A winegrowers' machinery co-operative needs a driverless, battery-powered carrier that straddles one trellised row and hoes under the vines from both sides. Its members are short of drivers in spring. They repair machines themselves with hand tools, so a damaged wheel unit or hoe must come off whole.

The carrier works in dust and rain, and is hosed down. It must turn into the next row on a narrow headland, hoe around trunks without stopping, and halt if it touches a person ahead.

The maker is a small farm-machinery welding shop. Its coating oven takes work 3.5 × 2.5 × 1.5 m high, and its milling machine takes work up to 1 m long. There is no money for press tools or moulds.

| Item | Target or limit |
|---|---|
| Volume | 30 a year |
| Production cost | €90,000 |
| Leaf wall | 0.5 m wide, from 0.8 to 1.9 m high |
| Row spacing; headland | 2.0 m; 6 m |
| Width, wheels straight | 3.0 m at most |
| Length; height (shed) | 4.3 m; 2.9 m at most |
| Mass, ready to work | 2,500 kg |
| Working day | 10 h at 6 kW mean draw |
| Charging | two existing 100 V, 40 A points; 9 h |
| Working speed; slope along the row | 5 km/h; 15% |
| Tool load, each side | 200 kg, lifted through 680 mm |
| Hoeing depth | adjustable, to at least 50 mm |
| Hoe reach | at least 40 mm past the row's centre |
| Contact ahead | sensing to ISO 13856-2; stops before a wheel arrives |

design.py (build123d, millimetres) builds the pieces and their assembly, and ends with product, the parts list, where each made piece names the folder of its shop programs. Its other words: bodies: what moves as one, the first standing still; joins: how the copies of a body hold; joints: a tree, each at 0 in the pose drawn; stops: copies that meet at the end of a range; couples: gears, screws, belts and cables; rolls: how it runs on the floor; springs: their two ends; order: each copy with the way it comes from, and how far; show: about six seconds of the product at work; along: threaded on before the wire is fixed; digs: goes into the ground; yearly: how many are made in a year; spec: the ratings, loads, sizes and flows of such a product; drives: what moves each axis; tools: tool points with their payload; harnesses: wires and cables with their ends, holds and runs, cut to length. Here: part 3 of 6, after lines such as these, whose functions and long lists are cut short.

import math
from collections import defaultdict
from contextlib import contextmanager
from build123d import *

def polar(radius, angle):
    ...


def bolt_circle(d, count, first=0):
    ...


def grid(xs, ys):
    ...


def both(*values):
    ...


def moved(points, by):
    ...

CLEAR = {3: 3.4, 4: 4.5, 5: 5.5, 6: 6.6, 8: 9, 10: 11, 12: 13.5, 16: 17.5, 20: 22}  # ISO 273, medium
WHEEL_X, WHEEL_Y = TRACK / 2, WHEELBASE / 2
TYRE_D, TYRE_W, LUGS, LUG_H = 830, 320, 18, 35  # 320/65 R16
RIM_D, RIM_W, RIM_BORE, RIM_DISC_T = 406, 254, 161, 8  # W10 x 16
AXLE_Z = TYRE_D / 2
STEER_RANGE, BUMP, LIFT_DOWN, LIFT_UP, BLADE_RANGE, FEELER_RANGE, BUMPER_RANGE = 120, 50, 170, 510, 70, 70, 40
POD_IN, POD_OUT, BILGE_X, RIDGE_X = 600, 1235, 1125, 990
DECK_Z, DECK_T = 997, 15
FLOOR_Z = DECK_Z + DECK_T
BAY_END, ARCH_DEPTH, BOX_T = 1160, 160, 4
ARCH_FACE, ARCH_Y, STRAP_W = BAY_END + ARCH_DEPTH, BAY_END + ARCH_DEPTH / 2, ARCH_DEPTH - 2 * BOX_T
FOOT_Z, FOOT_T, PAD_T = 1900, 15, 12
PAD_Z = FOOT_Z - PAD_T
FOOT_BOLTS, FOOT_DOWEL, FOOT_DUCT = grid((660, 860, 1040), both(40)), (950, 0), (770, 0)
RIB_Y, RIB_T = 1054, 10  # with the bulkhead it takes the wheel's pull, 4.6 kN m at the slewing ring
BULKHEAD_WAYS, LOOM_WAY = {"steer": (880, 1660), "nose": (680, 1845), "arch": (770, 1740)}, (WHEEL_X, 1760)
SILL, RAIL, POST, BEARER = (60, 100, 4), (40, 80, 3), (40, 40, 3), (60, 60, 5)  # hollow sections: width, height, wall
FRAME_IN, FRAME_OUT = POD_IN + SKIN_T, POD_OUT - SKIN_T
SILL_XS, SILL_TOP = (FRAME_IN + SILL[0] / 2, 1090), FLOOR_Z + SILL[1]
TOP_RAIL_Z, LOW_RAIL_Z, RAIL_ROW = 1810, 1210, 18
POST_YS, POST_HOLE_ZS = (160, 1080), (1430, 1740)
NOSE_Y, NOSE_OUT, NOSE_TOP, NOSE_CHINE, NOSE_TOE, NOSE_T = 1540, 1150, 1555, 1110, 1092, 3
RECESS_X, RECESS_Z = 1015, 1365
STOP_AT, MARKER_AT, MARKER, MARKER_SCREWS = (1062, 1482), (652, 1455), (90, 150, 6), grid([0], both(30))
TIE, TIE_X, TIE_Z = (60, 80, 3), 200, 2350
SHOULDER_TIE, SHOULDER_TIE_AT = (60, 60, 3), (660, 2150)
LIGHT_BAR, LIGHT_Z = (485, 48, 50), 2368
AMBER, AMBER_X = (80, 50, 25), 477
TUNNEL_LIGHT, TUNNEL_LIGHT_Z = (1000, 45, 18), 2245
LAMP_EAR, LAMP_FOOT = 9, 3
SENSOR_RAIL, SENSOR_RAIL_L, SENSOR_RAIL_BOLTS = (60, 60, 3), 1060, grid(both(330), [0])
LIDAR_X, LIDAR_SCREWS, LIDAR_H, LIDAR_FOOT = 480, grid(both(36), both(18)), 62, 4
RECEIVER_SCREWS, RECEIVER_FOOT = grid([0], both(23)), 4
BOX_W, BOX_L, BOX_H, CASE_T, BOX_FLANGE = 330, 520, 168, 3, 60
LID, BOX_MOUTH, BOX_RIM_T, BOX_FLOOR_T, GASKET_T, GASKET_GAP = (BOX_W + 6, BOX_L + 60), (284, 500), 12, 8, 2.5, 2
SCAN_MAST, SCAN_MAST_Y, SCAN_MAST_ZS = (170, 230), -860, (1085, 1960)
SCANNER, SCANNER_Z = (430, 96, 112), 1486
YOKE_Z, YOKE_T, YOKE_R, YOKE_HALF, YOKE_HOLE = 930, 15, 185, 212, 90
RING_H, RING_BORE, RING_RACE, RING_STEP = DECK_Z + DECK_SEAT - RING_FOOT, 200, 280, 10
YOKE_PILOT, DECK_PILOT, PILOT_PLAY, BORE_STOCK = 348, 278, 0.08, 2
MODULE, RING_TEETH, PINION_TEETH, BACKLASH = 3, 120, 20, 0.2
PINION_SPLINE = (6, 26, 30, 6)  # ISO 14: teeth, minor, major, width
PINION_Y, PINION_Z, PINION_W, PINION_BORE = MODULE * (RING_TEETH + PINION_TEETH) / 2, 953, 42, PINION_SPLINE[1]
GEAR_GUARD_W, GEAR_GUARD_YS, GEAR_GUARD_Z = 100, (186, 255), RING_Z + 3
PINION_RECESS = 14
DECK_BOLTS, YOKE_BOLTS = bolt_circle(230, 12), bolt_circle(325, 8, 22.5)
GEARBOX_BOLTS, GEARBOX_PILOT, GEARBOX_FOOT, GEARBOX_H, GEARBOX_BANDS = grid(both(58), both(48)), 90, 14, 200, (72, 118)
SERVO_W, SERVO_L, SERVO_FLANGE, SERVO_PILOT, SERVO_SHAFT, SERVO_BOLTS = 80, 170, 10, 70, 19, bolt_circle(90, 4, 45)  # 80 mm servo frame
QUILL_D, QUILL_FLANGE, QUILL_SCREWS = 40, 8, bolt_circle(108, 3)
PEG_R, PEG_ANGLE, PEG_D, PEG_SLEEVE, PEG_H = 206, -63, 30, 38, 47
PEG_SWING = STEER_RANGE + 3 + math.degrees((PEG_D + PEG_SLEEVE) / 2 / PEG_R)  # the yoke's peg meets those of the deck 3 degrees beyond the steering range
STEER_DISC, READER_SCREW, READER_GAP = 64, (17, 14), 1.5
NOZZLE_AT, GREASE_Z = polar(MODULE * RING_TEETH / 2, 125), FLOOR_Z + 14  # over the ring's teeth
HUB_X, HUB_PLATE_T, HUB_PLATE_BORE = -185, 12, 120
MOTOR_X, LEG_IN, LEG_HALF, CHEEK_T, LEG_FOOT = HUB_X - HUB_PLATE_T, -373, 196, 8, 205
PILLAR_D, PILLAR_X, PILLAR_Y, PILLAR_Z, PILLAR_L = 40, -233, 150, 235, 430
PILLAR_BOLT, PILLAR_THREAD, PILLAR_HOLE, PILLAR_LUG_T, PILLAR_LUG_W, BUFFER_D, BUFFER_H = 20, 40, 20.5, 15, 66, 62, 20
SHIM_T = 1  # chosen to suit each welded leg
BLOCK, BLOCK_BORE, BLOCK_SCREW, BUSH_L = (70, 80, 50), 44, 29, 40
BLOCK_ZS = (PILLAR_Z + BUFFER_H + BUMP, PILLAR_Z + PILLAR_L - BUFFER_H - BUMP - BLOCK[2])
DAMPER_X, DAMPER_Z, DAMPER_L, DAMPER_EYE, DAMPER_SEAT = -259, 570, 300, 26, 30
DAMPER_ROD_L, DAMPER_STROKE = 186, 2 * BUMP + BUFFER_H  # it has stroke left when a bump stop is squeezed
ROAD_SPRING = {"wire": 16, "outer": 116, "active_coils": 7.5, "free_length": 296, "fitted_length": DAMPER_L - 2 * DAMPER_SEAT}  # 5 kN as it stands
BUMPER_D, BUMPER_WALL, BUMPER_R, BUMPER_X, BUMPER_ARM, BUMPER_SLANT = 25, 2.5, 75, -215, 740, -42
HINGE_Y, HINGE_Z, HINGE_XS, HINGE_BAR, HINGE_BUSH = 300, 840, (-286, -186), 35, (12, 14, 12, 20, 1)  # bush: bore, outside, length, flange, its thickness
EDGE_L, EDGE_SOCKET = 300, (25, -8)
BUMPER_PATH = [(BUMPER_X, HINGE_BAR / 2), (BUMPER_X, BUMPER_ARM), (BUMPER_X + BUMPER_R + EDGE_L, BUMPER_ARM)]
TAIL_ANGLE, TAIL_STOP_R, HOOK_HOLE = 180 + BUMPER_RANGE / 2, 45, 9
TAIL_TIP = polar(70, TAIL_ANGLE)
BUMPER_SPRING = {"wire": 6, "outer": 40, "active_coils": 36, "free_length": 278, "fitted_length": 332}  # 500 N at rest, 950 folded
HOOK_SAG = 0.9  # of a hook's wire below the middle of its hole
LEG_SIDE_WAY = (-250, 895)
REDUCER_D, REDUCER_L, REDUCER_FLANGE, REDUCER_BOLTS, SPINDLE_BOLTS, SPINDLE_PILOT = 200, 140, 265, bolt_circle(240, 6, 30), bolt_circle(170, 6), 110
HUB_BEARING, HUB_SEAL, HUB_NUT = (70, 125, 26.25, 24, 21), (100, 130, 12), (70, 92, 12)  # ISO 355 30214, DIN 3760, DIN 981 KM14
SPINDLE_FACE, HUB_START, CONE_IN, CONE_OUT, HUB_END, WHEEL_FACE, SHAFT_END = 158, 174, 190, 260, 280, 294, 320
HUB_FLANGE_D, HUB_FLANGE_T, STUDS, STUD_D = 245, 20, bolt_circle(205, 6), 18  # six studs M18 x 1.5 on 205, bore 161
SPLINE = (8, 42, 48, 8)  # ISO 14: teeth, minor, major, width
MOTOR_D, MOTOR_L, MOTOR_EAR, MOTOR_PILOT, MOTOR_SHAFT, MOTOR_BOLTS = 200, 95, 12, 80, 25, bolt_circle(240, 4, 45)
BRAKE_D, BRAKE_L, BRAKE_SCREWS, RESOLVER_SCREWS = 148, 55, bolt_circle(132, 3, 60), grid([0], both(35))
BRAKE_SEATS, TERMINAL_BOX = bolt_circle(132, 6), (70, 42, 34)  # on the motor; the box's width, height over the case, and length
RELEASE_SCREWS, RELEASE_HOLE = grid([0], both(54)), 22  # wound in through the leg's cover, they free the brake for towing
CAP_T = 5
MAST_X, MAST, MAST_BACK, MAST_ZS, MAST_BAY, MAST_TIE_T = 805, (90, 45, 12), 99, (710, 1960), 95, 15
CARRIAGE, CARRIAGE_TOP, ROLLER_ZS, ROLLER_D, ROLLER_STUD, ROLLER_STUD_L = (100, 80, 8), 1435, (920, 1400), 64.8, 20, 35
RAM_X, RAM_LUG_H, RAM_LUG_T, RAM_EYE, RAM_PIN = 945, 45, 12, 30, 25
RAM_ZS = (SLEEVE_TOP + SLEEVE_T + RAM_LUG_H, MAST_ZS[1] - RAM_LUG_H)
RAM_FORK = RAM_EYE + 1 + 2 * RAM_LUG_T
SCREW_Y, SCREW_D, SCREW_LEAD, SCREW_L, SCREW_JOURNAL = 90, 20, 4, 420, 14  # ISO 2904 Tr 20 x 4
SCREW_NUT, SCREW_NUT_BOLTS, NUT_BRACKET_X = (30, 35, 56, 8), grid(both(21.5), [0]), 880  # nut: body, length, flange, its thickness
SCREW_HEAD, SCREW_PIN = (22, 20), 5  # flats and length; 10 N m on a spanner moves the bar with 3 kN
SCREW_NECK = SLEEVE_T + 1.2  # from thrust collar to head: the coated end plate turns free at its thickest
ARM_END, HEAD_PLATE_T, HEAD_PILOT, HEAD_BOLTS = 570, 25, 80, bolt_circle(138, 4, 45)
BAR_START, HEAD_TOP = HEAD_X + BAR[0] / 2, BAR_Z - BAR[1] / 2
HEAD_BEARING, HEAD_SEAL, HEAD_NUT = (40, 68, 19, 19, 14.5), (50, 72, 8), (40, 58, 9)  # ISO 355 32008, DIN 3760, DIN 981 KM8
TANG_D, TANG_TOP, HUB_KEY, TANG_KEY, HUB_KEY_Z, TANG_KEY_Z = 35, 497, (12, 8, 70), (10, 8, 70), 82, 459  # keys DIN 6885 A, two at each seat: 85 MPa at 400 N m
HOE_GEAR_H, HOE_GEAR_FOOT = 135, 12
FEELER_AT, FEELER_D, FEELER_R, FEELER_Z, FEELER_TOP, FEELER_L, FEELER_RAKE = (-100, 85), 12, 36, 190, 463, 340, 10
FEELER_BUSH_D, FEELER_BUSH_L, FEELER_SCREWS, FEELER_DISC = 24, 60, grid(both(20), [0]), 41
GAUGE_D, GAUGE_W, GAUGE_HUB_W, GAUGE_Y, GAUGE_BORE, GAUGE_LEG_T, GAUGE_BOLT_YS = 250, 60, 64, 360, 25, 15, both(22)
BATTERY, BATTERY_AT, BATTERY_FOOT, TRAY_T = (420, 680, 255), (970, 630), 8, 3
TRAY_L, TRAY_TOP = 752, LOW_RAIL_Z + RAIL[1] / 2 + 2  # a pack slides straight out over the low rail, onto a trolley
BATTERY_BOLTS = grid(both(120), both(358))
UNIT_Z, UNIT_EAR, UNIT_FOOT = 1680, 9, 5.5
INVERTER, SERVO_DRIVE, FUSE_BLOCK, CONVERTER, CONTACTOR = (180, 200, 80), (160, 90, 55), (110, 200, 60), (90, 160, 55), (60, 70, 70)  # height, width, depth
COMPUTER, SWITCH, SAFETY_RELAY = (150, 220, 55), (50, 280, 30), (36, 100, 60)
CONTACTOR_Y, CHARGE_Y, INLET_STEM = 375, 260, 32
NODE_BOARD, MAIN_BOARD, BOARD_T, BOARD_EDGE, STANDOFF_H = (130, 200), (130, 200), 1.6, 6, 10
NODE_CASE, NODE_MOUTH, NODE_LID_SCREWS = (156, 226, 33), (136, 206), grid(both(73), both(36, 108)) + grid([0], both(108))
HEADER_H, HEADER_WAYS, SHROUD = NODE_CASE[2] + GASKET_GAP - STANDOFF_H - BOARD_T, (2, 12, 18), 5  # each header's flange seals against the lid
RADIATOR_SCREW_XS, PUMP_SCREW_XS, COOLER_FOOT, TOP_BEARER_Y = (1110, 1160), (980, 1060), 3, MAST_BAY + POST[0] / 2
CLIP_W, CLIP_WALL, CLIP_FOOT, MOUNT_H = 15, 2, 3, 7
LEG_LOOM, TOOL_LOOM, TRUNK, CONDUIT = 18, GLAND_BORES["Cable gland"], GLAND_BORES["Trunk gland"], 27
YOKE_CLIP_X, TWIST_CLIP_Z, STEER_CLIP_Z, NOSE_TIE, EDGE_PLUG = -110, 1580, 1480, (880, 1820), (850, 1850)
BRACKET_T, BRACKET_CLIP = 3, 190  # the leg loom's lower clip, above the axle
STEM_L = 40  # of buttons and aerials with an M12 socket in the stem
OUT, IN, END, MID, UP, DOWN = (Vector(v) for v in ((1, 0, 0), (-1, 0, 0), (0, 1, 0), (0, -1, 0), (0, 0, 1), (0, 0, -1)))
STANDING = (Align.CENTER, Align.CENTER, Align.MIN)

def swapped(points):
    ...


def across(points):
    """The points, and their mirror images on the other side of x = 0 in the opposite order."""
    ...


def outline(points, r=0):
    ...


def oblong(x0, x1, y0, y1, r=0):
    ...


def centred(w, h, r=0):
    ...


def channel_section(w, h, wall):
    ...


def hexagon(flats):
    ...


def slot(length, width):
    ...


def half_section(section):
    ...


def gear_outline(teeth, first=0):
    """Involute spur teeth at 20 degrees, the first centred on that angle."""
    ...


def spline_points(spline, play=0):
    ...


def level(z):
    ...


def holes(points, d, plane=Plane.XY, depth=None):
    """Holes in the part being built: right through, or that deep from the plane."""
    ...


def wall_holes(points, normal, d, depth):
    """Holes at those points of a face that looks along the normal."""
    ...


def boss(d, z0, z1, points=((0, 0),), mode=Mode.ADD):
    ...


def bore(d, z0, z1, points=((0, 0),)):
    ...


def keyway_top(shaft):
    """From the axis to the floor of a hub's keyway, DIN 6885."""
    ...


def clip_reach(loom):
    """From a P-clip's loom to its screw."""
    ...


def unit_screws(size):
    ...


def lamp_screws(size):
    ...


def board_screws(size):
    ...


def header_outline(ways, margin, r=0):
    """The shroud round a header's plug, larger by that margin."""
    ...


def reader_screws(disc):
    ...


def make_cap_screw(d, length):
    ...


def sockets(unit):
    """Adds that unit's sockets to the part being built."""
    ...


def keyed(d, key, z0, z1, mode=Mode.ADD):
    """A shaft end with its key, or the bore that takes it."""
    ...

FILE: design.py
def make_tyre():
    r, half, seat, bead = TYRE_D / 2, TYRE_W / 2, RIM_D / 2, RIM_W / 2
    crown = r - LUG_H
    plan = [(-80, -2), (-58, -22), (8, 48), (86, half + 5), (46, half + 5), (-22, 66)]  # one lug seen from above: round the tyre, across it
    casing = [(crown, 40), (crown - 7, 95), (crown - 22, half - 22), (crown - 42, half - 7), (crown - 68, half), (crown - 95, half), (seat + 50, half - 11), (seat + 22, bead), (seat, bead)]
    chamber = [(crown - 20, 85), (crown - 60, half - 18), (seat + 55, half - 24), (seat + 22, bead - 16), (seat, bead - 16)]
    tread = [(r, 52), (r - 7, 110), (r - 20, half - 3), (crown - 62, half - 3), (crown - 45, half - 22), (crown - 14, 80)]
    with BuildPart() as lug:
        revolve(Rot(0, 0, -20) * (Plane.XZ * outline(swapped(across(swapped(tread))))), revolution_arc=40)
        extrude(Plane.YZ * outline(plan), 2 * r, both=True, mode=Mode.INTERSECT)
    pair = (lug.part, lug.part.mirror(Plane.XY))
    with BuildPart() as tyre:
        revolve(Plane.XZ * outline(swapped(across(swapped(casing + chamber[::-1])))))
        add([pair[k % 2].transformed(rotate=(0, 0, 180 * k / LUGS)) for k in range(2 * LUGS)])
    return tyre.part


def make_rim():
    bead, disc = RIM_W / 2, WHEEL_FACE + HUB_X
    barrel = [(RIM_D - 40, 40), (RIM_D, 70), (RIM_D, bead), (RIM_D + 40, bead), (RIM_D + 40, bead + 4), (RIM_D - 8, bead + 4), (RIM_D - 8, 72), (RIM_D - 48, 42)]
    with BuildPart() as rim:
        revolve(half_section(barrel + [(d, -z) for d, z in reversed(barrel)]))
        boss(RIM_D - 4, disc, disc + RIM_DISC_T)
        holes([(0, 0)], RIM_BORE)
        holes(STUDS, STUD_D + 1)
        bore(50, disc, disc + RIM_DISC_T, bolt_circle(320, 6, 30))
    return rim.part


def make_gauge_wheel():
    with BuildPart() as wheel:
        side = [(44.2, 4), (36, 4), (36, 0), (66, 0), (66, 22), (GAUGE_D - 60, 22), (GAUGE_D - 60, 4), (GAUGE_D, 4, 10)]
        revolve(half_section(side + [(d, GAUGE_W - z, *rest) for d, z, *rest in reversed(side)]))
    return wheel.part


def make_gauge_wheel_core():
    inset = (GAUGE_HUB_W - GAUGE_W) / 2 + 4.1
    with BuildPart() as core:  # the inner rings and balls of both bearings and their spacers are drawn as one
        side = [(GAUGE_BORE, 0), (34, 0), (34, inset), (44.1, inset)]
        revolve(half_section(side + [(d, GAUGE_HUB_W - z) for d, z in reversed(side)]))
    return core.part


def make_reducer_case():
    with BuildPart() as case:
        revolve(half_section([(MOTOR_PILOT, -HUB_PLATE_T), (HUB_PLATE_BORE - 0.4, -HUB_PLATE_T, 1), (HUB_PLATE_BORE - 0.4, 0), (REDUCER_FLANGE, 0), (REDUCER_FLANGE, 20, 2), (REDUCER_D, 20), (REDUCER_D, REDUCER_L, 2),
                              (SPINDLE_PILOT, REDUCER_L, 1), (SPINDLE_PILOT, REDUCER_L - 5), (50.1, REDUCER_L - 5), (50.1, 115), (170, 115), (170, 40), (44.1, 40), (44.1, -8), (MOTOR_PILOT, -8)]))
        bore(12, 0, 20, REDUCER_BOLTS)
        holes(SPINDLE_BOLTS, 12, level(REDUCER_L), 22)
    return case.part


def make_reducer_sun():
    with BuildPart() as sun:
        boss(44, -7.9, 40)
        boss(24, 40, 70)
        keyed(MOTOR_SHAFT, 8, -8, 35, Mode.SUBTRACT)
    return sun.part


def make_reducer_carrier():
    with BuildPart() as carrier:
        boss(169.8, 40.1, 114.9)
        boss(50, 114.9, HUB_END - 8)
        extrude(level(HUB_END - 8) * outline(spline_points(SPLINE, 0.06)), SHAFT_END - HUB_END + 8)
        bore(24.2, 40, 71)
        holes([(0, 0)], 12, level(SHAFT_END), 28)
    return carrier.part


def make_motor_stator():
    with BuildPart() as stator:
        boss(MOTOR_D, 0, MOTOR_L)
        for z in range(24, MOTOR_L - 16, 12):  # cooling ribs
            revolve(half_section([(MOTOR_D - 12, z), (MOTOR_D + 2, z), (MOTOR_D + 2, z + 6), (MOTOR_D - 12, z + 6)]), mode=Mode.SUBTRACT)
        for angle in both(45):
            extrude(Rot(0, 0, angle) * slot(260, 20), MOTOR_EAR)
        boss(MOTOR_PILOT - 0.05, -4, 0)
        extrude(level(MOTOR_L) * oblong(*both(TERMINAL_BOX[0] / 2), MOTOR_D / 2 - 20, MOTOR_D / 2 + TERMINAL_BOX[1], 4), TERMINAL_BOX[2], dir=DOWN)
        bore(130, 14, MOTOR_L - 18)
        holes([(0, 0)], 35.1)
        holes(MOTOR_BOLTS, CLEAR[8])
        holes(BRAKE_SEATS, 6, level(MOTOR_L), 14)
    return stator.part


def make_motor_rotor():
    with BuildPart() as rotor:
        boss(128.5, 14.1, MOTOR_L - 18.1)
        boss(35, -4, MOTOR_L)
        keyed(MOTOR_SHAFT, 8, -45, MOTOR_L + 25)
        boss(12, MOTOR_L, MOTOR_L + BRAKE_L + 10)  # carries the encoder's magnet
    return rotor.part


def make_brake_body():
    with BuildPart() as body:
        revolve(half_section([(120, 0), (BRAKE_D, 0), (BRAKE_D, BRAKE_L, 1.5), (43, BRAKE_L), (43, 10.3), (120, 10.3)]))
        holes(BRAKE_SCREWS, 6.4)
        holes(RESOLVER_SCREWS, 4, level(BRAKE_L), 10)
        with Locations(*[(x, y, BRAKE_L) for x, y in RELEASE_SCREWS]):
            add(make_cap_screw(8, 10))
    return body.part


def make_brake_disc():
    with BuildPart() as disc:
        boss(118, 0.1, 10.1)
        boss(42, 0.1, 25)
        keyed(MOTOR_SHAFT, 8, 0, 25, Mode.SUBTRACT)
    return disc.part


def make_motor_encoder():
    with BuildPart() as encoder:
        extrude(Rot(0, 0, 90) * slot(82, 14), 3)
        boss(56, 0, 16)
        bore(14, 0, 11)
        holes(RESOLVER_SCREWS, CLEAR[4])
    return encoder.part


def make_slewing_inner_ring():
    spigot = DECK_PILOT - PILOT_PLAY
    with BuildPart() as ring:
        revolve(half_section([(RING_BORE, RING_STEP, 1), (spigot, RING_STEP), (spigot, 19), (RING_RACE + 15, 27.5), (spigot, 36), (spigot, RING_H, 1), (RING_BORE, RING_H, 1)]))
        holes(DECK_BOLTS, 12, level(RING_H), 28)
    return ring.part


def make_slewing_gear_ring():
    top = RING_H - RING_STEP
    with BuildPart() as ring:
        extrude(level(7) * gear_outline(RING_TEETH, 180 / RING_TEETH), top - 7, dir=UP)
        boss(YOKE_PILOT - PILOT_PLAY, 0, 7)
        revolve(half_section([(0, 0), (RING_RACE, 0), (RING_RACE, 19.9), (RING_RACE + 15.2, 27.5), (RING_RACE, 35.1), (RING_RACE, top), (0, top)]), mode=Mode.SUBTRACT)
        bore(12, 0, 26, YOKE_BOLTS)
    return ring.part


def make_servo_stator():
    with BuildPart() as stator:
        extrude(centred(SERVO_W, SERVO_W, 6), SERVO_L)
        with Locations(*[(x, y, SERVO_FLANGE) for x, y in grid(both(SERVO_W / 2), both(SERVO_W / 2))]):
            Box(28, 28, SERVO_L, align=STANDING, mode=Mode.SUBTRACT)
        boss(SERVO_PILOT - 0.05, -3, 0)
        bore(46, 15, 105)
        bore(25.1, -3, 150)
        holes(SERVO_BOLTS, CLEAR[5])
        sockets("Servo stator")
    return stator.part


def make_servo_rotor():
    with BuildPart() as rotor:
        boss(45, 15.1, 104.9)
        boss(25, -3, 149)
        keyed(SERVO_SHAFT, 6, -33, -3)
    return rotor.part


def gear_room(height, shaft):
    """Hollows the servo gearbox being built for its carrier and input, and gives it the servo's seat."""
    revolve(half_section([(0, -DECK_T), (shaft + 0.1, -DECK_T), (shaft + 0.1, 12), (96, 12), (96, height - 50), (34.1, height - 50), (34.1, height - 3), (SERVO_PILOT, height - 3), (SERVO_PILOT, height), (0, height)]), mode=Mode.SUBTRACT)
    holes(SERVO_BOLTS, 5, level(height), 14)


def make_steer_gear_case():
    with BuildPart() as case:
        extrude(centred(150, 130, 16), GEARBOX_FOOT)
        boss(120, 0, GEARBOX_H)
        chamfer(case.edges().group_by(Axis.Z)[-1], 3)
        boss(GEARBOX_PILOT - 0.3, -DECK_T, 0)
        for z in GEARBOX_BANDS:
            extrude(level(z) * slot(250, 160), 18)
        bore(24, GEARBOX_FOOT, GEARBOX_H, GEARBOX_BOLTS)
        holes(GEARBOX_BOLTS, CLEAR[10])
        gear_room(GEARBOX_H, 40)
    return case.part


def make_steer_gear_output():
    end = PINION_Z + PINION_RECESS + 0.5 - FLOOR_Z
    with BuildPart() as output:
        boss(95.8, 12.1, GEARBOX_H - 50.1)
        boss(40, PINION_Z + PINION_W - FLOOR_Z, 13)
        extrude(level(end) * outline(spline_points(PINION_SPLINE, 0.04)), -end)
        bore(10, end, end + 22)
    return output.part


def make_steer_gear_input():
    with BuildPart() as sleeve:
        boss(34, -50, -3.1)
        keyed(SERVO_SHAFT, 6, -35, -3, Mode.SUBTRACT)
    return sleeve.part


def make_hoe_gear_case():
    with BuildPart() as case:
        revolve(half_section([(0, -5), (HEAD_PILOT - 0.3, -5, 1), (HEAD_PILOT - 0.3, 0), (158, 0), (158, HOE_GEAR_FOOT, 1), (115, HOE_GEAR_FOOT), (115, HOE_GEAR_H, 2), (0, HOE_GEAR_H)]))
        holes(HEAD_BOLTS, CLEAR[10])
        gear_room(HOE_GEAR_H, 50)
        bore(HEAD_NUT[1] + 6, -5, 2)
    return case.part


def make_hoe_gear_output():
    with BuildPart() as output:
        boss(95.8, 12.1, HOE_GEAR_H - 50.1)
        boss(50, 2, 13)
        bore(TANG_D, -5, TANG_TOP - HEAD_TOP + 2)
        extrude(level(-5) * oblong(*both(keyway_top(TANG_D)), *both(TANG_KEY[0] / 2)), TANG_TOP - HEAD_TOP + 5, mode=Mode.SUBTRACT)
    return output.part


def make_hoe_gear_input():
    return make_steer_gear_input()


def make_encoder_ring(disc, shaft):
    with BuildPart() as ring:
        revolve(half_section([(shaft + 0.04, 0), (disc, 0), (disc, 10), (shaft + 14, 10), (shaft + 14, 18), (shaft + 0.04, 18)]))
    return ring.part


def make_steer_encoder_ring():
    return make_encoder_ring(STEER_DISC, QUILL_D)


def make_feeler_encoder_ring():
    return make_encoder_ring(FEELER_DISC, FEELER_D)


def make_encoder_reader():
    with BuildPart() as reader:
        extrude(oblong(READER_GAP, 24, -17.5, 17.5, 2), 10)
        holes(reader_screws(0), CLEAR[3])
    return reader.part


def make_greaser():
    with BuildPart() as greaser:
        revolve(half_section([(0, -10), (10, -10), (10, 0), (24, 0), (24, 55), (75, 85), (75, 190, 16), (0, 190)]))
    return greaser.part


def make_grease_nozzle():
    with BuildPart() as nozzle:
        extrude(centred(12, 12, 2), 20)
        boss(6, -DECK_T - 4, 0)
        bore(2, -DECK_T - 4, GREASE_Z - FLOOR_Z)
    return nozzle.part


def eye(outer, wide, pin):
    extrude(Plane.XZ * Face(Wire.make_circle(outer / 2)), wide / 2, both=True)
    holes([(0, 0)], pin + 0.05, Plane.XZ)


def spring_seat():
    outer, pilot = ROAD_SPRING["outer"], ROAD_SPRING["outer"] - 2 * ROAD_SPRING["wire"] - 2
    return [(0, 10), (24, 10), (24, DAMPER_SEAT - 6), (outer, DAMPER_SEAT - 6), (outer, DAMPER_SEAT), (pilot, DAMPER_SEAT), (pilot, DAMPER_SEAT + 12)]


def make_damper_body():
    floor = DAMPER_L - DAMPER_ROD_L - DAMPER_STROKE / 2
    with BuildPart() as body:
        revolve(half_section([*spring_seat(), (50, DAMPER_SEAT + 12), (50, 190), (18.1, 190), (18.1, floor), (0, floor)]))
        eye(38, DAMPER_EYE, 16)
    return body.part


def make_damper_rod():
    with BuildPart() as rod:
        revolve(half_section([(d, -z) for d, z in (*spring_seat(), (18, DAMPER_SEAT + 12), (18, DAMPER_ROD_L), (0, DAMPER_ROD_L))]))
        eye(38, DAMPER_EYE, 16)
    return rod.part


def make_safety_edge():
    with BuildPart() as edge:
        extrude(Plane.YZ * oblong(0, 45, -20, 20, 8), EDGE_L / 2, both=True)
        holes([(0, 0)], BUMPER_D + 0.1, Plane.YZ)
    return edge.part


def make_ram_barrel():
    with BuildPart() as barrel:
        boss(52, -815, -40)
        boss(RAM_EYE - 2, -40, -15)
        eye(54, RAM_EYE, RAM_PIN)
        extrude(level(-125) * oblong(-32, 105, -42, 42, 6), 80)  # valve block and pump
        boss(76, -315, -125, [(65, 0)])  # motor and tank
        bore(40, -775, -45)
        bore(30.1, -815, -775)
        sockets("Ram barrel")
    return barrel.part


def make_ram_rod():
    with BuildPart() as rod:
        revolve(half_section([(0, 15), (26, 15), (26, 32), (30, 36), (30, 780), (39.9, 780), (39.9, 810), (0, 810)]))
        eye(54, RAM_EYE, RAM_PIN)
    return rod.part


def make_guide_roller():
    reach = MAST_BACK - MAST[2] - CARRIAGE[0] / 2 - 0.5
    with BuildPart() as roller:  # stud, ring and side roller are drawn as one
        revolve(half_section([(0, -ROLLER_STUD_L), (ROLLER_STUD, -ROLLER_STUD_L, 1), (ROLLER_STUD, 0), (40, 0), (40, 10), (ROLLER_D, 10, 2), (ROLLER_D, reach - 3, 2), (24, reach - 3), (20, reach), (0, reach)]))
    return roller.part


def make_offset_screw():
    """From the face of its thrust collar outboard."""
    with BuildPart() as screw:
        end = SCREW_NECK + SCREW_HEAD[1]
        revolve(half_section([(0, -SCREW_L), (SCREW_D, -SCREW_L, 2), (SCREW_D, -8), (28, -8), (28, 0), (SCREW_JOURNAL - 0.05, 0), (SCREW_JOURNAL - 0.05, end, 1), (0, end)]))
        holes([(0, end - SCREW_HEAD[1] / 2)], SCREW_PIN, Plane.XZ)
    return screw.part


def make_offset_nut():
    body, length, flange, t = SCREW_NUT
    with BuildPart() as nut:
        boss(body, t - length, 0)
        extrude(slot(flange, body + 4), t)
        holes([(0, 0)], SCREW_D + 0.1)
        holes(SCREW_NUT_BOLTS, CLEAR[6])
    return nut.part


# ======== Electric units
def make_battery():
    with BuildPart() as battery:
        extrude(centred(BATTERY[1], BATTERY[0], 12), BATTERY[2])
        chamfer(battery.edges().group_by(Axis.Z)[-1], 5)
        extrude(centred(BATTERY[1] + 70, BATTERY[0] - 100, 10), BATTERY_FOOT)
        for x in both(180):  # handles
            extrude(Plane.YZ.offset(x) * outline(across([(60, BATTERY[2]), (60, BATTERY[2] + 30)]) + across([(-50, BATTERY[2]), (-50, BATTERY[2] + 22)])), 5, both=True)
        holes(swapped(BATTERY_BOLTS), CLEAR[10])
        sockets("Battery")
    return battery.part


def make_unit(size, name=None, fins=()):
    """A sealed case on a foot with four screw holes."""
    with BuildPart() as unit:
        extrude(centred(*size[:2], 6), size[2])
        extrude(centred(size[0] - 12, size[1] + 4 * UNIT_EAR - 4, 3), UNIT_FOOT)
        for y in both(*fins):
            extrude(level(size[2]) * oblong(*both(size[0]), y - 3, y + 3), -10, mode=Mode.SUBTRACT)
        holes(unit_screws(size), CLEAR[5])
        if name:
            sockets(name)
    return unit.part


def make_inverter():
    return make_unit(INVERTER, "Inverter", (45, 60, 75))


def make_servo_drive():
    return make_unit(SERVO_DRIVE, "Servo drive", [30])


def make_converter():
    return make_unit(CONVERTER, "Converter", (25, 40, 55))


def make_fuse_block():
    return make_unit(FUSE_BLOCK, "Fuse block")


def make_contactor():
    return make_unit(CONTACTOR, "Contactor")


def make_charge_contactor():
    return make_unit(CONTACTOR, "Charge contactor")


def make_safety_relay():
    return make_unit(SAFETY_RELAY, "Safety relay")


def make_node_case():
    with BuildPart() as case:
        add(make_unit(NODE_CASE))
        extrude(level(CASE_T) * centred(*NODE_MOUTH, 4), NODE_CASE[2], mode=Mode.SUBTRACT)
        boss(7, CASE_T, STANDOFF_H, board_screws(NODE_BOARD))
        bore(3, CASE_T, STANDOFF_H, board_screws(NODE_BOARD))
        holes(NODE_LID_SCREWS, 4, level(NODE_CASE[2]), 10)
    return case.part


def make_node_gasket():
    with BuildPart() as gasket:
        extrude(centred(*NODE_CASE[:2], 6), GASKET_T)
        extrude(centred(*NODE_MOUTH, 4), GASKET_T, mode=Mode.SUBTRACT)
        holes(NODE_LID_SCREWS, CLEAR[4])
    return gasket.part


def make_header(ways):
    with BuildPart() as header:  # its solder pins and the seal on its flange are left out
        extrude(header_outline(ways, 0), HEADER_H)
        extrude(level(HEADER_H) * header_outline(ways, 8, 4), -3)
        sockets(f"Header {ways}-way")
    return header.part


def make_computer():
    return make_unit(COMPUTER, "Computer", (8, 20, 92))


def make_sensor_switch():
    return make_unit(SWITCH, "Sensor switch")


def make_scanner():
    with BuildPart() as scanner:
        add(make_unit(SCANNER, "Scanner"))
        holes(grid((-140, 0, 140), [0]), 56, level(SCANNER[2]), 5)  # lenses
    return scanner.part


def make_radiator():
    middle = sum(RADIATOR_SCREW_XS) / 2
    with BuildPart() as radiator:
        extrude(oblong(middle - 40, middle + 40, *both(TOP_BEARER_Y + 15), 5), -COOLER_FOOT)
        extrude(oblong(middle - 10, middle + 40, -100, 100, 4), -240)
        extrude(Plane.YZ.offset(middle - 10) * Pos(0, -125) * Face(Wire.make_circle(92)), -40)  # fan
        holes(grid(RADIATOR_SCREW_XS, both(TOP_BEARER_Y)), CLEAR[6])
    return radiator.part


def make_coolant_pump():
    middle = (sum(PUMP_SCREW_XS) / 2, 0)
    with BuildPart() as pump:
        extrude(Pos(*middle) * slot(100, 30), -COOLER_FOOT)
        boss(58, -110, 0, [middle])
        holes(grid(PUMP_SCREW_XS, [0]), CLEAR[6])
    return pump.part


def make_standoff():
    with BuildPart() as standoff:
        extrude(hexagon(5.5), STANDOFF_H)
        boss(3, -5, 0)
        bore(3, 3, STANDOFF_H)
    return standoff.part


def stem_section():
    """An M22 stem with an M12 socket in its end."""
    return [(0, 1 - STEM_L), (15.4, 1 - STEM_L), (15.4, -STEM_L), (22, -STEM_L), (22, 0)]


def make_stop_body():
    with BuildPart() as body:
        revolve(half_section([*stem_section(), (36, 0), (36, 11, 1.5), (18, 11), (18, 18), (0, 18)]))
    return body.part


def make_stop_head():
    with BuildPart() as head:
        boss(56, 18, 36)
        fillet(head.edges().sort_by(Axis.Z)[-1], 13)
    return head.part


def make_isolator():
    with BuildPart() as switch:
        revolve(half_section([*stem_section(), (60, 0), (60, 12, 3), (0, 12)]))
        extrude(slot(56, 14), 34)
    return switch.part


def make_charge_inlet():
    with BuildPart() as inlet:
        revolve(half_section([(0, -STEM_L), (INLET_STEM, -STEM_L), (INLET_STEM, 0), (54, 0), (54, 6), (46, 6), (46, 16), (52, 16), (52, 30, 3), (0, 30)]))
    return inlet.part


def make_satellite_aerial():
    with BuildPart() as aerial:
        revolve(half_section([*stem_section(), (150, 0), (150, 20), (110, 48), (0, 55)]))
    return aerial.part


def make_nose_camera():
    with BuildPart() as camera:
        extrude(centred(30, 30, 4), 24)
        boss(12, -12, 0)
        wall_holes([(-15, 0, 13)], IN, 14, 2)
    return camera.part


def make_lamp(size, cells):
    pitch = (size[0] - 8) / cells
    with BuildPart() as lamp:
        extrude(centred(*size[:2], 6), size[2])
        extrude(centred(size[0] + 4 * LAMP_EAR - 4, 18, 4), LAMP_FOOT)
        with BuildSketch(level(size[2])):
            with GridLocations(pitch, 0, cells, 1):
                RectangleRounded(pitch - 5, size[1] - 12, 4)
        extrude(amount=-3, mode=Mode.SUBTRACT)
        holes(lamp_screws(size), CLEAR[5])
    return lamp.part


def make_light_bar():
    return make_lamp(LIGHT_BAR, 12)


def make_amber_lamp():
    return make_lamp(AMBER, 1)


def make_tunnel_light():
    return make_lamp(TUNNEL_LIGHT, 1)


def make_marker():
    with BuildPart() as marker:
        extrude(centred(*MARKER[:2], 6), MARKER[2])
        holes(MARKER_SCREWS, CLEAR[5])
    return marker.part


def make_edge_trim():
    with BuildPart() as trim:
        extrude(Plane.YZ * channel_section(NOSE_T + 10, 18, 5), (RECESS_X - POD_IN) / 2 - 14, both=True)
    return trim.part


def make_lidar():
    with BuildPart() as lidar:
        revolve(half_section([(0, 0), (66, 0), (66, 32), (60, 34), (60, LIDAR_H - 14), (88, LIDAR_H - 10), (88, LIDAR_H, 4), (0, LIDAR_H)]))
        extrude(centred(50, 86, 6), LIDAR_FOOT)
        bore(10, LIDAR_FOOT, LIDAR_H, swapped(LIDAR_SCREWS))
        holes(swapped(LIDAR_SCREWS), CLEAR[5])
        sockets("Lidar")
    return lidar.part


def make_corner_camera():
    inside = SENSOR_RAIL[0] - 2 * SENSOR_RAIL[2]
    with BuildPart() as camera:
        extrude(centred(59, 59, 18), 55)
        fillet(camera.edges().group_by(Axis.Z)[-1], 14)
        extrude(oblong(0.5 - inside / 2, inside / 2, *both(inside / 2 - 11), 5), -28)
        holes([(0, 0)], 26, level(55), 3)
        wall_holes([(inside / 2, 0, -14)], OUT, 6, 14)
        sockets("Corner camera")
    return camera.part


def make_radio_aerial():
    with BuildPart() as aerial:
        revolve(half_section([(0, -12), (6, -12), (6, 0), (28, 0), (28, 22, 3), (10, 22), (10, 30), (0, 30)]))
        with Locations((0, 0, 42)):
            Sphere(17)
        sockets("Radio aerial")
    return aerial.part


def make_stop_receiver():
    with BuildPart() as receiver:
        boss(60, 0, 52)
        fillet(receiver.edges().sort_by(Axis.Z)[-1], 24)
        bore(10, RECEIVER_FOOT, 60, RECEIVER_SCREWS)
        holes(RECEIVER_SCREWS, CLEAR[5])
    return receiver.part


# ======== Where each copy goes, in the order of assembly
PLACES, PLACE_OF, BODIES, FASTENERS = defaultdict(list), {}, defaultdict(list, frame=[]), {}
ORDER, JOINS, JOINTS, STOPS, COUPLES, SPRINGS, DRIVES, TOOLS, WHEELS = ([] for _ in range(9))
BENCHES, RIVET_LOTS = [ORDER], {}
KIT = defaultdict(dict)  # for each quarter, pod and arch: the copies and clips that its cables need
SCREW_KINDS = {"Cap screw": "ISO4762", "Button screw": "ISO7380", "Hex bolt": "ISO4017", "Countersunk screw": "ISO10642", "Set screw": "ISO4026"}


def copies_in(step):
    return step.get("put", []) + [copy for inner in step.get("steps", ()) for copy in copies_in(inner)]


class Side:
    """Places pieces given for the front right quarter into any quarter. In a mirrored quarter a piece is turned over about its own plane of symmetry."""

    def __init__(self, sx, sy, name, origin=(0, 0, 0), body="frame"):
        self.sx, self.sy, self.name, self.origin, self.body = sx, sy, name, Vector(origin), body
        self.mirrored, self.kit = sx * sy < 0, KIT[name]

    def about(self, *origin):
        return Side(self.sx, self.sy, self.name, self.origin + Vector(*origin), self.body)

    def on(self, body):
        return Side(self.sx, self.sy, self.name, self.origin, f"{self.name} {body}")

    def way(self, v):
        v = Vector(v)
        return Vector(self.sx * v.X, self.sy * v.Y, v.Z)

    def point(self, *p):
        return self.way(self.origin + Vector(*p))

    def put(self, piece, at=(0, 0, 0), z=UP, x=None, y=None, come=None, far=60, together=False, **joins):
        """One copy with its axes along z and x (or y); it comes from that far along z unless told otherwise."""
        normal = self.way(z)
        along = self.way(y).cross(normal) if y else self.way(x or (UP if abs(normal.X) > 0.99 else OUT))
        along -= normal * along.dot(normal)
        PLACES[piece].append(Plane(self.point(at), along, normal).location)
        copy = f"{piece}-{len(PLACES[piece])}"
        PLACE_OF[copy] = PLACES[piece][-1]
        BODIES[self.body].append(copy)
        if together:
            BENCHES[-1][-1]["put"].append(copy)
        else:
            BENCHES[-1].append({"put": [copy], "from": self.way(come or z), "travel": far})
        JOINS.extend([copy, other, kind] for kind, others in joins.items() for other in ([others] if isinstance(others, str) else others))
        self.kit[piece] = copy
        return copy

    def plate(self, piece, t, at=(0, 0, 0), z=UP, x=None, come=None, **more):
        """A flat piece of thickness t, which is simply turned over in a mirrored quarter."""
        z, x = Vector(z), x or (END if abs(Vector(z).X) > 0.99 else OUT)
        return self.put(piece, Vector(at) + z * t * self.mirrored, -z if self.mirrored else z, x, come=come or z, **more)

    def several(self, piece, points, z=UP, **more):
        return [self.put(piece, p, z, together=k > 0, **more) for k, p in enumerate(points)]

    def rivet_nuts(self, d, points, z, host, far=0):
        """They are set in that thin-walled copy as soon as it stands, coated, in the product."""
        self.several(f"Rivet nut M{d}", points, z, far=max(far, 60), crimp=host)
        step, at = BENCHES[-1].pop(), next(k for k, step in enumerate(ORDER) if host in copies_in(step))
        at += 1 + ("group" in ORDER[at])
        lot = RIVET_LOTS.setdefault((ORDER[at - 1]["put"][0], step["travel"], *[round(v, 3) for v in step["from"]]), step)
        ORDER.insert(at, step) if lot is step else lot["put"].extend(step["put"])

    def screws(self, kind, d, length, points, z=UP, far=0, into=None, grip=0):
        """With rivet nuts for them, if they go into a thin-walled copy, whose face lies that grip below their heads."""
        if into:
            self.rivet_nuts(d, [Vector(p) - z * grip for p in points], z, into, far)
        FASTENERS[f"{kind} M{d}x{length}"] = {"bought": f"{SCREW_KINDS[kind]} M{d}x{length}", "finish": "zinc steel"}
        return self.several(f"{kind} M{d}x{length}", points, z, far=far or length + 3)

    def nuts(self, d, points, z, far=60):
        FASTENERS[f"Lock nut M{d}"] = {"bought": f"ISO7040 M{d}", "finish": "zinc steel"}
        return self.several(f"Lock nut M{d}", points, z, far=far)

    def unit(self, piece, size, at, z, x=UP, into=None, far=0):
        copy = self.put(piece, at, z, x)
        self.screws("Cap screw", 5, 16 if into else 10, spots(unit_screws(size), Plane(at, x, z).offset(UNIT_FOOT)), z, far, into, UNIT_FOOT)
        return copy

    def lamp(self, piece, size, at, z, on):
        copy = self.put(piece, at, z)
        self.screws("Button screw", 5, 16, spots(lamp_screws(size), Plane(at, OUT, z).offset(LAMP_FOOT)), z, into=self.kit[on], grip=LAMP_FOOT)
        return copy

    def screw_board(self, size, seat):
        self.screws("Cap screw", 3, 6, spots(board_screws(size), seat.offset(STANDOFF_H + BOARD_T)), seat.z_dir, 120)

    def clip(self, piece, loom, screw, z, x, far=25, into=None, length=10):
        """A P-clip whose loop lies along x from its screw; gives the hold for a harness."""
        copy = self.put(piece, screw, z, x, far=far)
        self.screws("Button screw", 6, 16 if into else length, [Vector(screw) + z * CLIP_FOOT], z, far, into, CLIP_FOOT)
        return {"by": copy, "at": self.point(Vector(screw) + x * clip_reach(loom) + z * (loom / 2 + CLIP_WALL)), "along": self.way(z.cross(x))}

    def stop_button(self, at, z, wall):
        self.put("Stop body", at, z)
        self.put("Stop head", at, z, together=True)
        self.put("Stem nut", Vector(at) - z * wall, -z)

    def path(self, *moves):
        """The last piece takes these moves, from its place outward."""
        BENCHES[-1][-1] = {"put": BENCHES[-1][-1]["put"], "path": [self.way(m) for m in moves]}

    @contextmanager
    def bench(self, what, come, far=200):
        """What is put inside is built aside, and then comes as one."""
        BENCHES.append([])
        yield
        steps, name = BENCHES.pop(), f"{self.name} {what}"
        BENCHES[-1] += [{"group": name, "steps": steps}, {"put": ["@" + name], "from": self.way(come), "travel": far}]

    def joint(self, what, kind, parent, at, axis, **more):
        """Joins this body to the parent's; the axis is given in the product's frame."""
        JOINTS.append({"name": f"{self.name} {what}", "type": kind, "on": parent.body, "moves": self.body, "at": self.point(at), "axis": axis, **more})
        return JOINTS[-1]["name"]


def spots(points, plane):
    return [plane.from_local_coords(p) for p in points]


def at_x(x):
    return Plane.YZ.offset(x)


def at_y(y):
    return Plane.XZ.offset(-y)


HANDS, ENDS = {-1: "left", 1: "right"}, {-1: "rear", 1: "front"}
PODS = [Side(sx, 1, hand) for sx, hand in HANDS.items()]
QUARTERS = {sx: [Side(sx, sy, f"{end} {hand}") for sy, end in ENDS.items()] for sx, hand in HANDS.items()}
ARCHES = [Side(-sy, sy, f"{end} arch") for sy, end in ENDS.items()]
TOP = Side(1, 1, "top")


def hoe_quarter(pod):
    """The half of a pod that its tool bar leaves free, where the hoe's loom hangs."""
    return QUARTERS[pod.sx][pod.sx < 0]


def weld_end_box(q):
    with q.bench("end box", END):
        deck = q.kit["Deck"] = q.plate("Opposite deck" if q.mirrored else "Deck", DECK_T, (0, 0, DECK_Z))
        bulkhead = q.plate("Bulkhead", BOX_T, (0, BAY_END + BOX_T, 0), MID, come=UP, weld=deck)
        jamb = q.plate("Jamb", BOX_T, (POD_IN, ARCH_Y, 0), OUT, come=END, weld=(deck, bulkhead))
        flank = q.put("Flank", (0, ARCH_Y, 0), come=END, weld=bulkhead)
        portal = q.plate("Portal", BOX_T, (0, ARCH_FACE, 0), MID, come=END, weld=(deck, jamb, flank))
        q.plate("Arch pad", PAD_T, (0, ARCH_Y, PAD_Z), weld=(bulkhead, portal, jamb))
        nose = q.put("Opposite nose" if q.mirrored else "Nose", y=END, come=END, weld=portal)
        q.plate("Guard backing", CHEEK_T, (0, NOSE_Y - NOSE_T, 0), MID, weld=nose)
        axis = q.about(WHEEL_X, WHEEL_Y, 0)
        axis.several("Stop peg", [(*polar(PEG_R, PEG_ANGLE + turn), DECK_Z) for turn in both(PEG_SWING)], DOWN, weld=deck)
        axis.put("Gear guard", (0, 0, GEAR_GUARD_Z), y=END, come=DOWN, weld=deck)
        fall = Vector(NOSE_TOE - NOSE_OUT, 0, FLOOR_Z - NOSE_CHINE).normalized()
        q.plate("Chin", NOSE_T, Vector(NOSE_OUT, ARCH_FACE, NOSE_CHINE) + fall * (NOSE_T * -fall.X), END.cross(fall), END, come=OUT, weld=(portal, nose))

def weld_pod(pod):
    quarters = QUARTERS[pod.sx]
    bearer_z = SILL_TOP - BEARER[1] / 2
    with pod.bench("pod frame", OUT):
        sills = [pod.put("Inner sill", (SILL_XS[0], 0, FLOOR_Z + SILL[1] / 2))]
        bearers = pod.several("Bearer", [(0, y, bearer_z) for y in both(MAST_BAY + BEARER[0] / 2, *[BATTERY_AT[1] + y for x, y in BATTERY_BOLTS if x > 0])], weld=sills[0])
        sills.append(pod.put("Outer sill", (SILL_XS[1], 0, FLOOR_Z + SILL[1] / 2), come=OUT, weld=bearers))
        for q in quarters:
            weld_end_box(q)
            q.plate("Deck rib", RIB_T, (0, RIB_Y + RIB_T, 0), MID, come=UP, weld=[q.kit["Deck"], *sills])
        bulkheads = [q.kit["Bulkhead"] for q in quarters]
        JOINS.extend([sill, q.kit[piece], "weld"] for sill in sills for q in quarters for piece in ("Bulkhead", "Deck"))
        posts = pod.several("Post", [(FRAME_IN + POST[0] / 2, y, SILL_TOP) for y in both(*POST_YS)], come=IN, weld=sills[0])
        if pod.sx > 0:
            posts.append(pod.plate("Mast backing", CHEEK_T, (FRAME_IN, SCAN_MAST_Y, 0), OUT, come=IN, weld=sills[0]))
        rails = [pod.put("Rail", (FRAME_IN + RAIL[0] / 2, 0, TOP_RAIL_Z), x=IN, weld=bulkheads + posts)]
        for k, q in enumerate(quarters):
            tray = q.put("Battery tray", (*BATTERY_AT, TRAY_TOP), weld=bearers[2 + k::2])
            q.plate("Tray back", TRAY_T, (BATTERY_AT[0] - BATTERY[0] / 2 - TRAY_T, BATTERY_AT[1], 0), OUT, come=UP, weld=[tray, *bearers[2 + k::2]])
        rails += [pod.put(piece, (FRAME_OUT - RAIL[0] / 2, 0, z), come=OUT, weld=bulkheads) for piece, z in (("Door rail", TOP_RAIL_Z), ("Rail", LOW_RAIL_Z))]
        uppers = [q.put("Top bearer", (0, TOP_BEARER_Y, TOP_RAIL_Z), weld=rails[:2]) for q in quarters]
        with pod.bench("masts", UP):
            cap = pod.plate("Mast cap", YOKE_T, (0, 0, MAST_ZS[1]))
            for q in quarters:
                q.put("Ram lug", (RAM_X, RAM_FORK / 2 - RAM_LUG_T, RAM_ZS[1]), END, UP, come=DOWN, weld=cap)
            masts = [pod.put("Mast", Vector(MAST_X, 0, MAST_ZS[0]) - way * MAST_BACK, y=way, come=DOWN, weld=cap) for way in (IN, OUT)]
            for q, *hosts in zip(quarters, bearers, uppers):
                for host, z in zip(hosts, (bearer_z, TOP_RAIL_Z)):
                    q.put("Mast tie", (MAST_X, MAST[0] / 2, z - MAST_TIE_T / 2), y=END, come=END, weld=[*masts, host])
            hoe_quarter(pod).put("Mast tie", (MAST_X, MAST[0] / 2, MAST_ZS[0] + MAST_TIE_T), END, y=UP, weld=masts)
    pod.kit.update(posts=posts, rails=rails, sills=sills)
    for k, q in enumerate(quarters):
        q.kit.update(rails=rails, sills=sills, posts=posts[k:4:2])
        q.put("Dowel", (FOOT_DOWEL[0], ARCH_Y, FOOT_Z))
        q.several("Grommet", spots(BULKHEAD_WAYS.values(), at_y(BAY_END)), MID)
        q.put("Loom grommet", (LOOM_WAY[0], BAY_END, LOOM_WAY[1]), MID)
        q.kit["twist clip"] = q.clip("Leg clip", LEG_LOOM, (WHEEL_X + clip_reach(LEG_LOOM), BAY_END + BOX_T, TWIST_CLIP_Z), END, IN, into=q.kit["Bulkhead"])
        q.kit["steer clip"] = q.clip("Tool clip", TOOL_LOOM, (BULKHEAD_WAYS["steer"][0] - clip_reach(TOOL_LOOM), BAY_END + BOX_T, STEER_CLIP_Z), END, OUT, 250, q.kit["Bulkhead"])


def fit_arches():
    # each pod is located by a taper-nosed dowel in the rear foot's hole, and squared by one in the front foot's slot
    with TOP.bench("arch frame", UP):
        for arch in ARCHES:
            with arch.bench("box", END):
                back = arch.plate("Arch back", BOX_T, (0, BAY_END + BOX_T, 0), MID)
                straps = [arch.put(strap, (0, ARCH_Y, 0), come=END, weld=back) for strap in ("Top strap", "Under strap")]
                face = arch.plate("Arch face", BOX_T, (0, ARCH_FACE, 0), MID, come=END, weld=straps)
                for way in (IN, OUT):
                    arch.plate("Slotted foot" if arch.sy > 0 else "Arch foot", FOOT_T, (0, ARCH_Y, FOOT_Z), x=way, come=DOWN, weld=(back, face))
            if arch.sy < 0:
                TOP.kit["ties"] = TOP.several("Tie", [(x, 0, TIE_Z) for x in both(TIE_X)])
                ties = TOP.kit["ties"] + TOP.several("Shoulder tie", [(x, 0, z) for x, z in across([SHOULDER_TIE_AT])])
            JOINS.extend([tie, back, "weld"] for tie in ties)
    for q in QUARTERS[-1] + QUARTERS[1]:
        for pair in zip(FOOT_BOLTS[::2], FOOT_BOLTS[1::2]):
            q.several("Flange bolt M16x40", spots(moved(pair, (0, ARCH_Y)), level(PAD_Z)), DOWN)
            q.path((0, 0, -200), (900 - pair[0][0], 0, 0), (0, 500, 0))
        q.put("Duct grommet", (FOOT_DUCT[0], ARCH_Y, PAD_Z), DOWN, far=200)


def fit_servo(case, rotor, what, height, ratio, output, driven):
    """The servo on top of a gearbox, whose rotor follows the gearbox's output."""
    stator = case.put("Servo stator", (0, 0, height), x=IN if what == "Steer" else END)
    shaft = rotor.put("Servo rotor", (0, 0, height), together=True)
    case.screws("Cap screw", 5, 20, spots(SERVO_BOLTS, level(height + SERVO_FLANGE)))
    spin = rotor.joint(f"{what.lower()} motor", "hinge", case, (0, 0, height), UP)
    COUPLES.append({"follows": spin, "drive": driven, "ratio": ratio, "between": [case.kit[f"{what} gear input"], output], "unit": True})
    case.kit[f"{what} servo"] = stator
    return [stator, shaft]


def fit_steering(axis, steer):
    ring = axis.kit["Slewing gear ring"]
    over_the_nose = (0, 0, 640), (0, 500, 0)
    axis.screws("Cap screw", 12, 35, spots(DECK_BOLTS[7:], level(FLOOR_Z)), far=300)
    axis.screws("Cap screw", 12, 35, spots(DECK_BOLTS[:7], level(FLOOR_Z)))
    axis.path(*over_the_nose)
    axis.put("Encoder reader", (-STEER_DISC / 2, 0, FLOOR_Z), x=IN)
    axis.path(*over_the_nose)
    axis.screws("Cap screw", 3, 16, spots(reader_screws(STEER_DISC), Plane((0, 0, FLOOR_Z + 10), IN, UP)))
    axis.path(*over_the_nose)
    case = axis.about(0, PINION_Y, FLOOR_Z)
    pinion, rotor, seat = case.on("pinion"), case.on("steer rotor"), PINION_Z + PINION_RECESS - FLOOR_Z
    with case.bench("steering drive", UP):
        case.put("Steer gear case")
        output = pinion.put("Steer gear output", together=True)
        rotor.put("Steer gear input", (0, 0, GEARBOX_H), together=True)
        wheel = pinion.put("Pinion", (0, 0, PINION_Z - FLOOR_Z), come=DOWN)
        pinion.put("End washer", (0, 0, seat), DOWN)
        pinion.screws("Hex bolt", 10, 20, [(0, 0, seat - CAP_T)], DOWN)
        turn = pinion.joint("pinion", "hinge", case, (0, 0, 0), UP)
        COUPLES.append({"follows": turn, "drive": steer, "ratio": -RING_TEETH / PINION_TEETH, "between": [wheel, ring]})
        motor = fit_servo(case, rotor, "Steer", GEARBOX_H, 100, output, turn)
    case.screws("Cap screw", 10, 25, spots(GEARBOX_BOLTS, level(GEARBOX_FOOT)))
    DRIVES.append({"joint": steer, "by": motor, "rated": 1200, "peak": 1500, "speed": 30, "brake": True})  # the drive's current limits; motor and gearing could give 1600


def fit_wheel_drive(carrier):
    """Reducer, spindle, hub, motor, brake and encoder on a hub plate."""
    fixed = carrier.about(HUB_X, 0, AXLE_Z)
    wheel, rotor = fixed.on("wheel"), fixed.on("wheel rotor")

    def station(w):
        return Plane((w, 0, 0), UP, OUT)

    fixed.put("Reducer case", z=OUT)
    sun = rotor.put("Reducer sun", z=OUT, together=True)
    output = wheel.put("Reducer carrier", z=OUT, together=True)
    fixed.screws("Cap screw", 12, 30, spots(REDUCER_BOLTS, station(-HUB_PLATE_T)), IN)
    fixed.put("Wheel spindle", z=OUT)
    fixed.screws("Cap screw", 12, 35, spots(SPINDLE_BOLTS, station(SPINDLE_FACE)), OUT)
    with fixed.bench("hub", OUT):
        hub = wheel.put("Wheel hub", z=OUT)
        wheel.several("Wheel stud", spots(STUDS, station(HUB_END - HUB_FLANGE_T)), OUT, come=IN, press=hub)
        wheel.put("Hub bearing cup", (CONE_IN + HUB_BEARING[2], 0, 0), IN, press=hub)
        fixed.put("Hub bearing cone", (CONE_IN + HUB_BEARING[2], 0, 0), IN, together=True, press=fixed.kit["Wheel spindle"])
        wheel.put("Hub seal", (HUB_START, 0, 0), OUT, come=IN, press=hub)
    wheel.put("Hub bearing cup", (CONE_OUT - HUB_BEARING[2], 0, 0), OUT, press=hub)
    fixed.put("Hub bearing cone", (CONE_OUT - HUB_BEARING[2], 0, 0), OUT, together=True, press=fixed.kit["Wheel spindle"])
    fixed.put("Hub nut", (CONE_OUT, 0, 0), OUT)
    wheel.put("Drive flange", z=OUT)  # the hub is packed with grease; spindle, flange and cap are bedded in flange sealant, which is not drawn
    wheel.put("Shaft cap", (SHAFT_END, 0, 0), OUT)
    wheel.screws("Hex bolt", 12, 25, [(SHAFT_END + CAP_T, 0, 0)], OUT)
    tail = -HUB_PLATE_T - MOTOR_L
    motor = [fixed.put("Motor stator", (-HUB_PLATE_T, 0, 0), IN, y=END), rotor.put("Motor rotor", (-HUB_PLATE_T, 0, 0), IN, together=True)]
    fixed.screws("Cap screw", 8, 22, spots(MOTOR_BOLTS, station(-HUB_PLATE_T - MOTOR_EAR)), IN)
    fixed.put("Brake body", (tail, 0, 0), IN)
    rotor.put("Brake disc", (tail, 0, 0), IN, together=True)
    with fixed.bench("loom bracket", IN):
        fixed.plate("Loom bracket", BRACKET_T, (tail - BRAKE_L - BRACKET_T, 0, 0), OUT)
        fixed.kit["hub clip"] = fixed.clip("Leg clip", LEG_LOOM, (tail - BRAKE_L, 0, BRACKET_CLIP + clip_reach(LEG_LOOM)), OUT, DOWN, length=16)
        fixed.nuts(6, [(tail - BRAKE_L - BRACKET_T, 0, BRACKET_CLIP + clip_reach(LEG_LOOM))], IN)
    fixed.screws("Cap screw", 6, 65, [station(tail - BRAKE_L - BRACKET_T * (p[0] > 0)).from_local_coords(p) for p in BRAKE_SCREWS], IN)
    fixed.put("Motor encoder", (tail - BRAKE_L, 0, 0), IN)
    fixed.screws("Cap screw", 4, 10, spots(RESOLVER_SCREWS, station(tail - BRAKE_L - 3)), IN)
    roll = wheel.joint("wheel", "hinge", fixed, (-HUB_X, 0, 0), IN)
    spin = rotor.joint("wheel motor", "hinge", fixed, (0, 0, 0), IN)
    COUPLES.append({"follows": spin, "drive": roll, "ratio": 80, "between": [sun, output], "unit": True})
    DRIVES.append({"joint": roll, "by": motor, "rated": 880, "peak": 1900, "speed": 232, "brake": True})  # 12.3 and 27 N m x 80 x 0.9


def damper_lugs(side, z, plate):
    for way in (MID, END):
        side.put("Damper lug", Vector(DAMPER_X, 0, z) + way * DAMPER_EYE / 2, way, come=IN, weld=plate)


def fit_suspension(leg):
    slider = leg.on("slider")
    bump = slider.joint("suspension", "slide", leg, (PILLAR_X, 0, AXLE_Z), UP, range=both(BUMP))
    with leg.bench("slider", OUT):
        plate = slider.plate("Slider plate", HUB_PLATE_T, (MOTOR_X, 0, 0), OUT)
        damper_lugs(slider, DAMPER_Z, plate)
        for y in both(PILLAR_Y):
            blocks = []
            for z in BLOCK_ZS:
                with leg.bench(f"guide {len(PLACES['Guide block']) + 1}", IN):
                    blocks.append(slider.put("Guide block", (PILLAR_X, y, z)))
                    slider.put("Pillar bush", (PILLAR_X, y, z + (BLOCK[2] - BUSH_L) / 2), press=blocks[-1])
                    for way in (UP, DOWN):
                        slider.put("Pillar wiper", Vector(PILLAR_X, y, z + BLOCK[2] / 2) + way * BUSH_L / 2, way, press=blocks[-1])
                slider.screws("Cap screw", 10, 30, [(HUB_X, y + step, z + BLOCK[2] / 2) for step in both(BLOCK_SCREW)], OUT)
            pillar = leg.put("Pillar", (PILLAR_X, y, PILLAR_Z))
            buffers = [leg.put("Bump stop", (PILLAR_X, y, z), come=way, press=pillar) for z, way in ((PILLAR_Z, DOWN), (PILLAR_Z + PILLAR_L - BUFFER_H, UP))]
        STOPS.extend({"joint": bump, "at": at, "between": pair} for at, *pair in zip(both(BUMP), blocks, buffers))
    leg.several("Pillar shim", [(PILLAR_X, y, PILLAR_Z + PILLAR_L) for y in both(PILLAR_Y)], come=IN, far=80)
    for z, way in ((PILLAR_Z - PILLAR_LUG_T, DOWN), (PILLAR_Z + PILLAR_L + SHIM_T + PILLAR_LUG_T, UP)):
        leg.screws("Hex bolt", PILLAR_BOLT, 45, [(PILLAR_X, y, z) for y in both(PILLAR_Y)], way)
    with leg.bench("coil-over", IN):
        slider.put("Damper body", (DAMPER_X, 0, DAMPER_Z))
        spring = slider.put("Road spring", (DAMPER_X, 0, DAMPER_Z + DAMPER_SEAT))
        leg.put("Damper rod", (DAMPER_X, 0, DAMPER_Z + DAMPER_L))
    for side, z in ((slider, DAMPER_Z), (leg, DAMPER_Z + DAMPER_L)):
        side.screws("Hex bolt", 16, 65, [(DAMPER_X, DAMPER_EYE / 2 + CHEEK_T, z)], END)
        side.nuts(16, [(DAMPER_X, -DAMPER_EYE / 2 - CHEEK_T, z)], MID)
    SPRINGS.append({"copy": spring, "from": [slider.body, leg.point(DAMPER_X, 0, DAMPER_Z + DAMPER_SEAT)], "to": [leg.body, leg.point(DAMPER_X, 0, DAMPER_Z + DAMPER_L - DAMPER_SEAT)]})
    return slider


def fit_bumper(leg, cheek):
    hinge = leg.about(0, HINGE_Y, HINGE_Z)
    bumper, arm, tail_x = hinge.on("bumper"), Vector(0, *polar(1, BUMPER_SLANT)), HINGE_XS[0] - CHEEK_T
    faces = [(tail_x, IN), (HINGE_XS[1], OUT)]
    lugs = [OUT * x + way * (HINGE_BUSH[4] + 0.2) for x, way in faces]
    hook = Vector(tail_x + CHEEK_T / 2, *TAIL_TIP) + DOWN * HOOK_SAG
    anchor = hook + DOWN * BUMPER_SPRING["fitted_length"]
    for at, way in zip(lugs, (IN, OUT)):
        hinge.put("Bumper lug", at, way, MID, come=END, weld=cheek)
    hinge.put("Spring lug", anchor + DOWN * HOOK_SAG + IN * CHEEK_T / 2, OUT, MID, come=END, weld=cheek)
    with hinge.bench("bumper hoop", END):
        block = bumper.put("Hoop boss", OUT * HINGE_XS[0], OUT, arm)
        tail = bumper.plate("Hoop tail", CHEEK_T, OUT * tail_x, OUT, come=IN, weld=block)
        hoop = bumper.plate("Bumper hoop", 0, z=OUT.cross(arm), come=arm, weld=block)
        for x, way in faces:
            bumper.put("Hinge bush", OUT * x, way, press=block)
        bumper.put("Hoop plug", OUT * BUMPER_PATH[-1][0] + arm * BUMPER_ARM, OUT, press=hoop)
        facing = Vector(0, *polar(1, BUMPER_RANGE / 2))
        bumper.put("Safety edge", OUT * (BUMPER_PATH[-1][0] - EDGE_L / 2) + arm * BUMPER_ARM, OUT.cross(facing), y=facing, come=facing, glue=hoop)
    bolts = hinge.several("Shank bolt M12x160", [lugs[0] + IN * CHEEK_T + MID * r for r in (0, TAIL_STOP_R)], IN, far=165)  # both bushes and the tail's slot bear on plain shank
    hinge.nuts(HINGE_BUSH[0], [lugs[1] + OUT * CHEEK_T + MID * r for r in (0, TAIL_STOP_R)], OUT)
    spring = hinge.put("Bumper spring", anchor, come=END)
    SPRINGS.append({"copy": spring, "from": [leg.body, hinge.point(anchor)], "to": [bumper.body, hinge.point(hook)]})
    fold = bumper.joint("bumper", "hinge", leg, OUT * sum(HINGE_XS) / 2, IN, range=[0, BUMPER_RANGE])
    STOPS.extend({"joint": fold, "at": at, "between": [tail, bolts[1]]} for at in (0, BUMPER_RANGE))
    leg.put("Leg grommet", (LEG_SIDE_WAY[0], LEG_HALF + CHEEK_T, LEG_SIDE_WAY[1]), END)
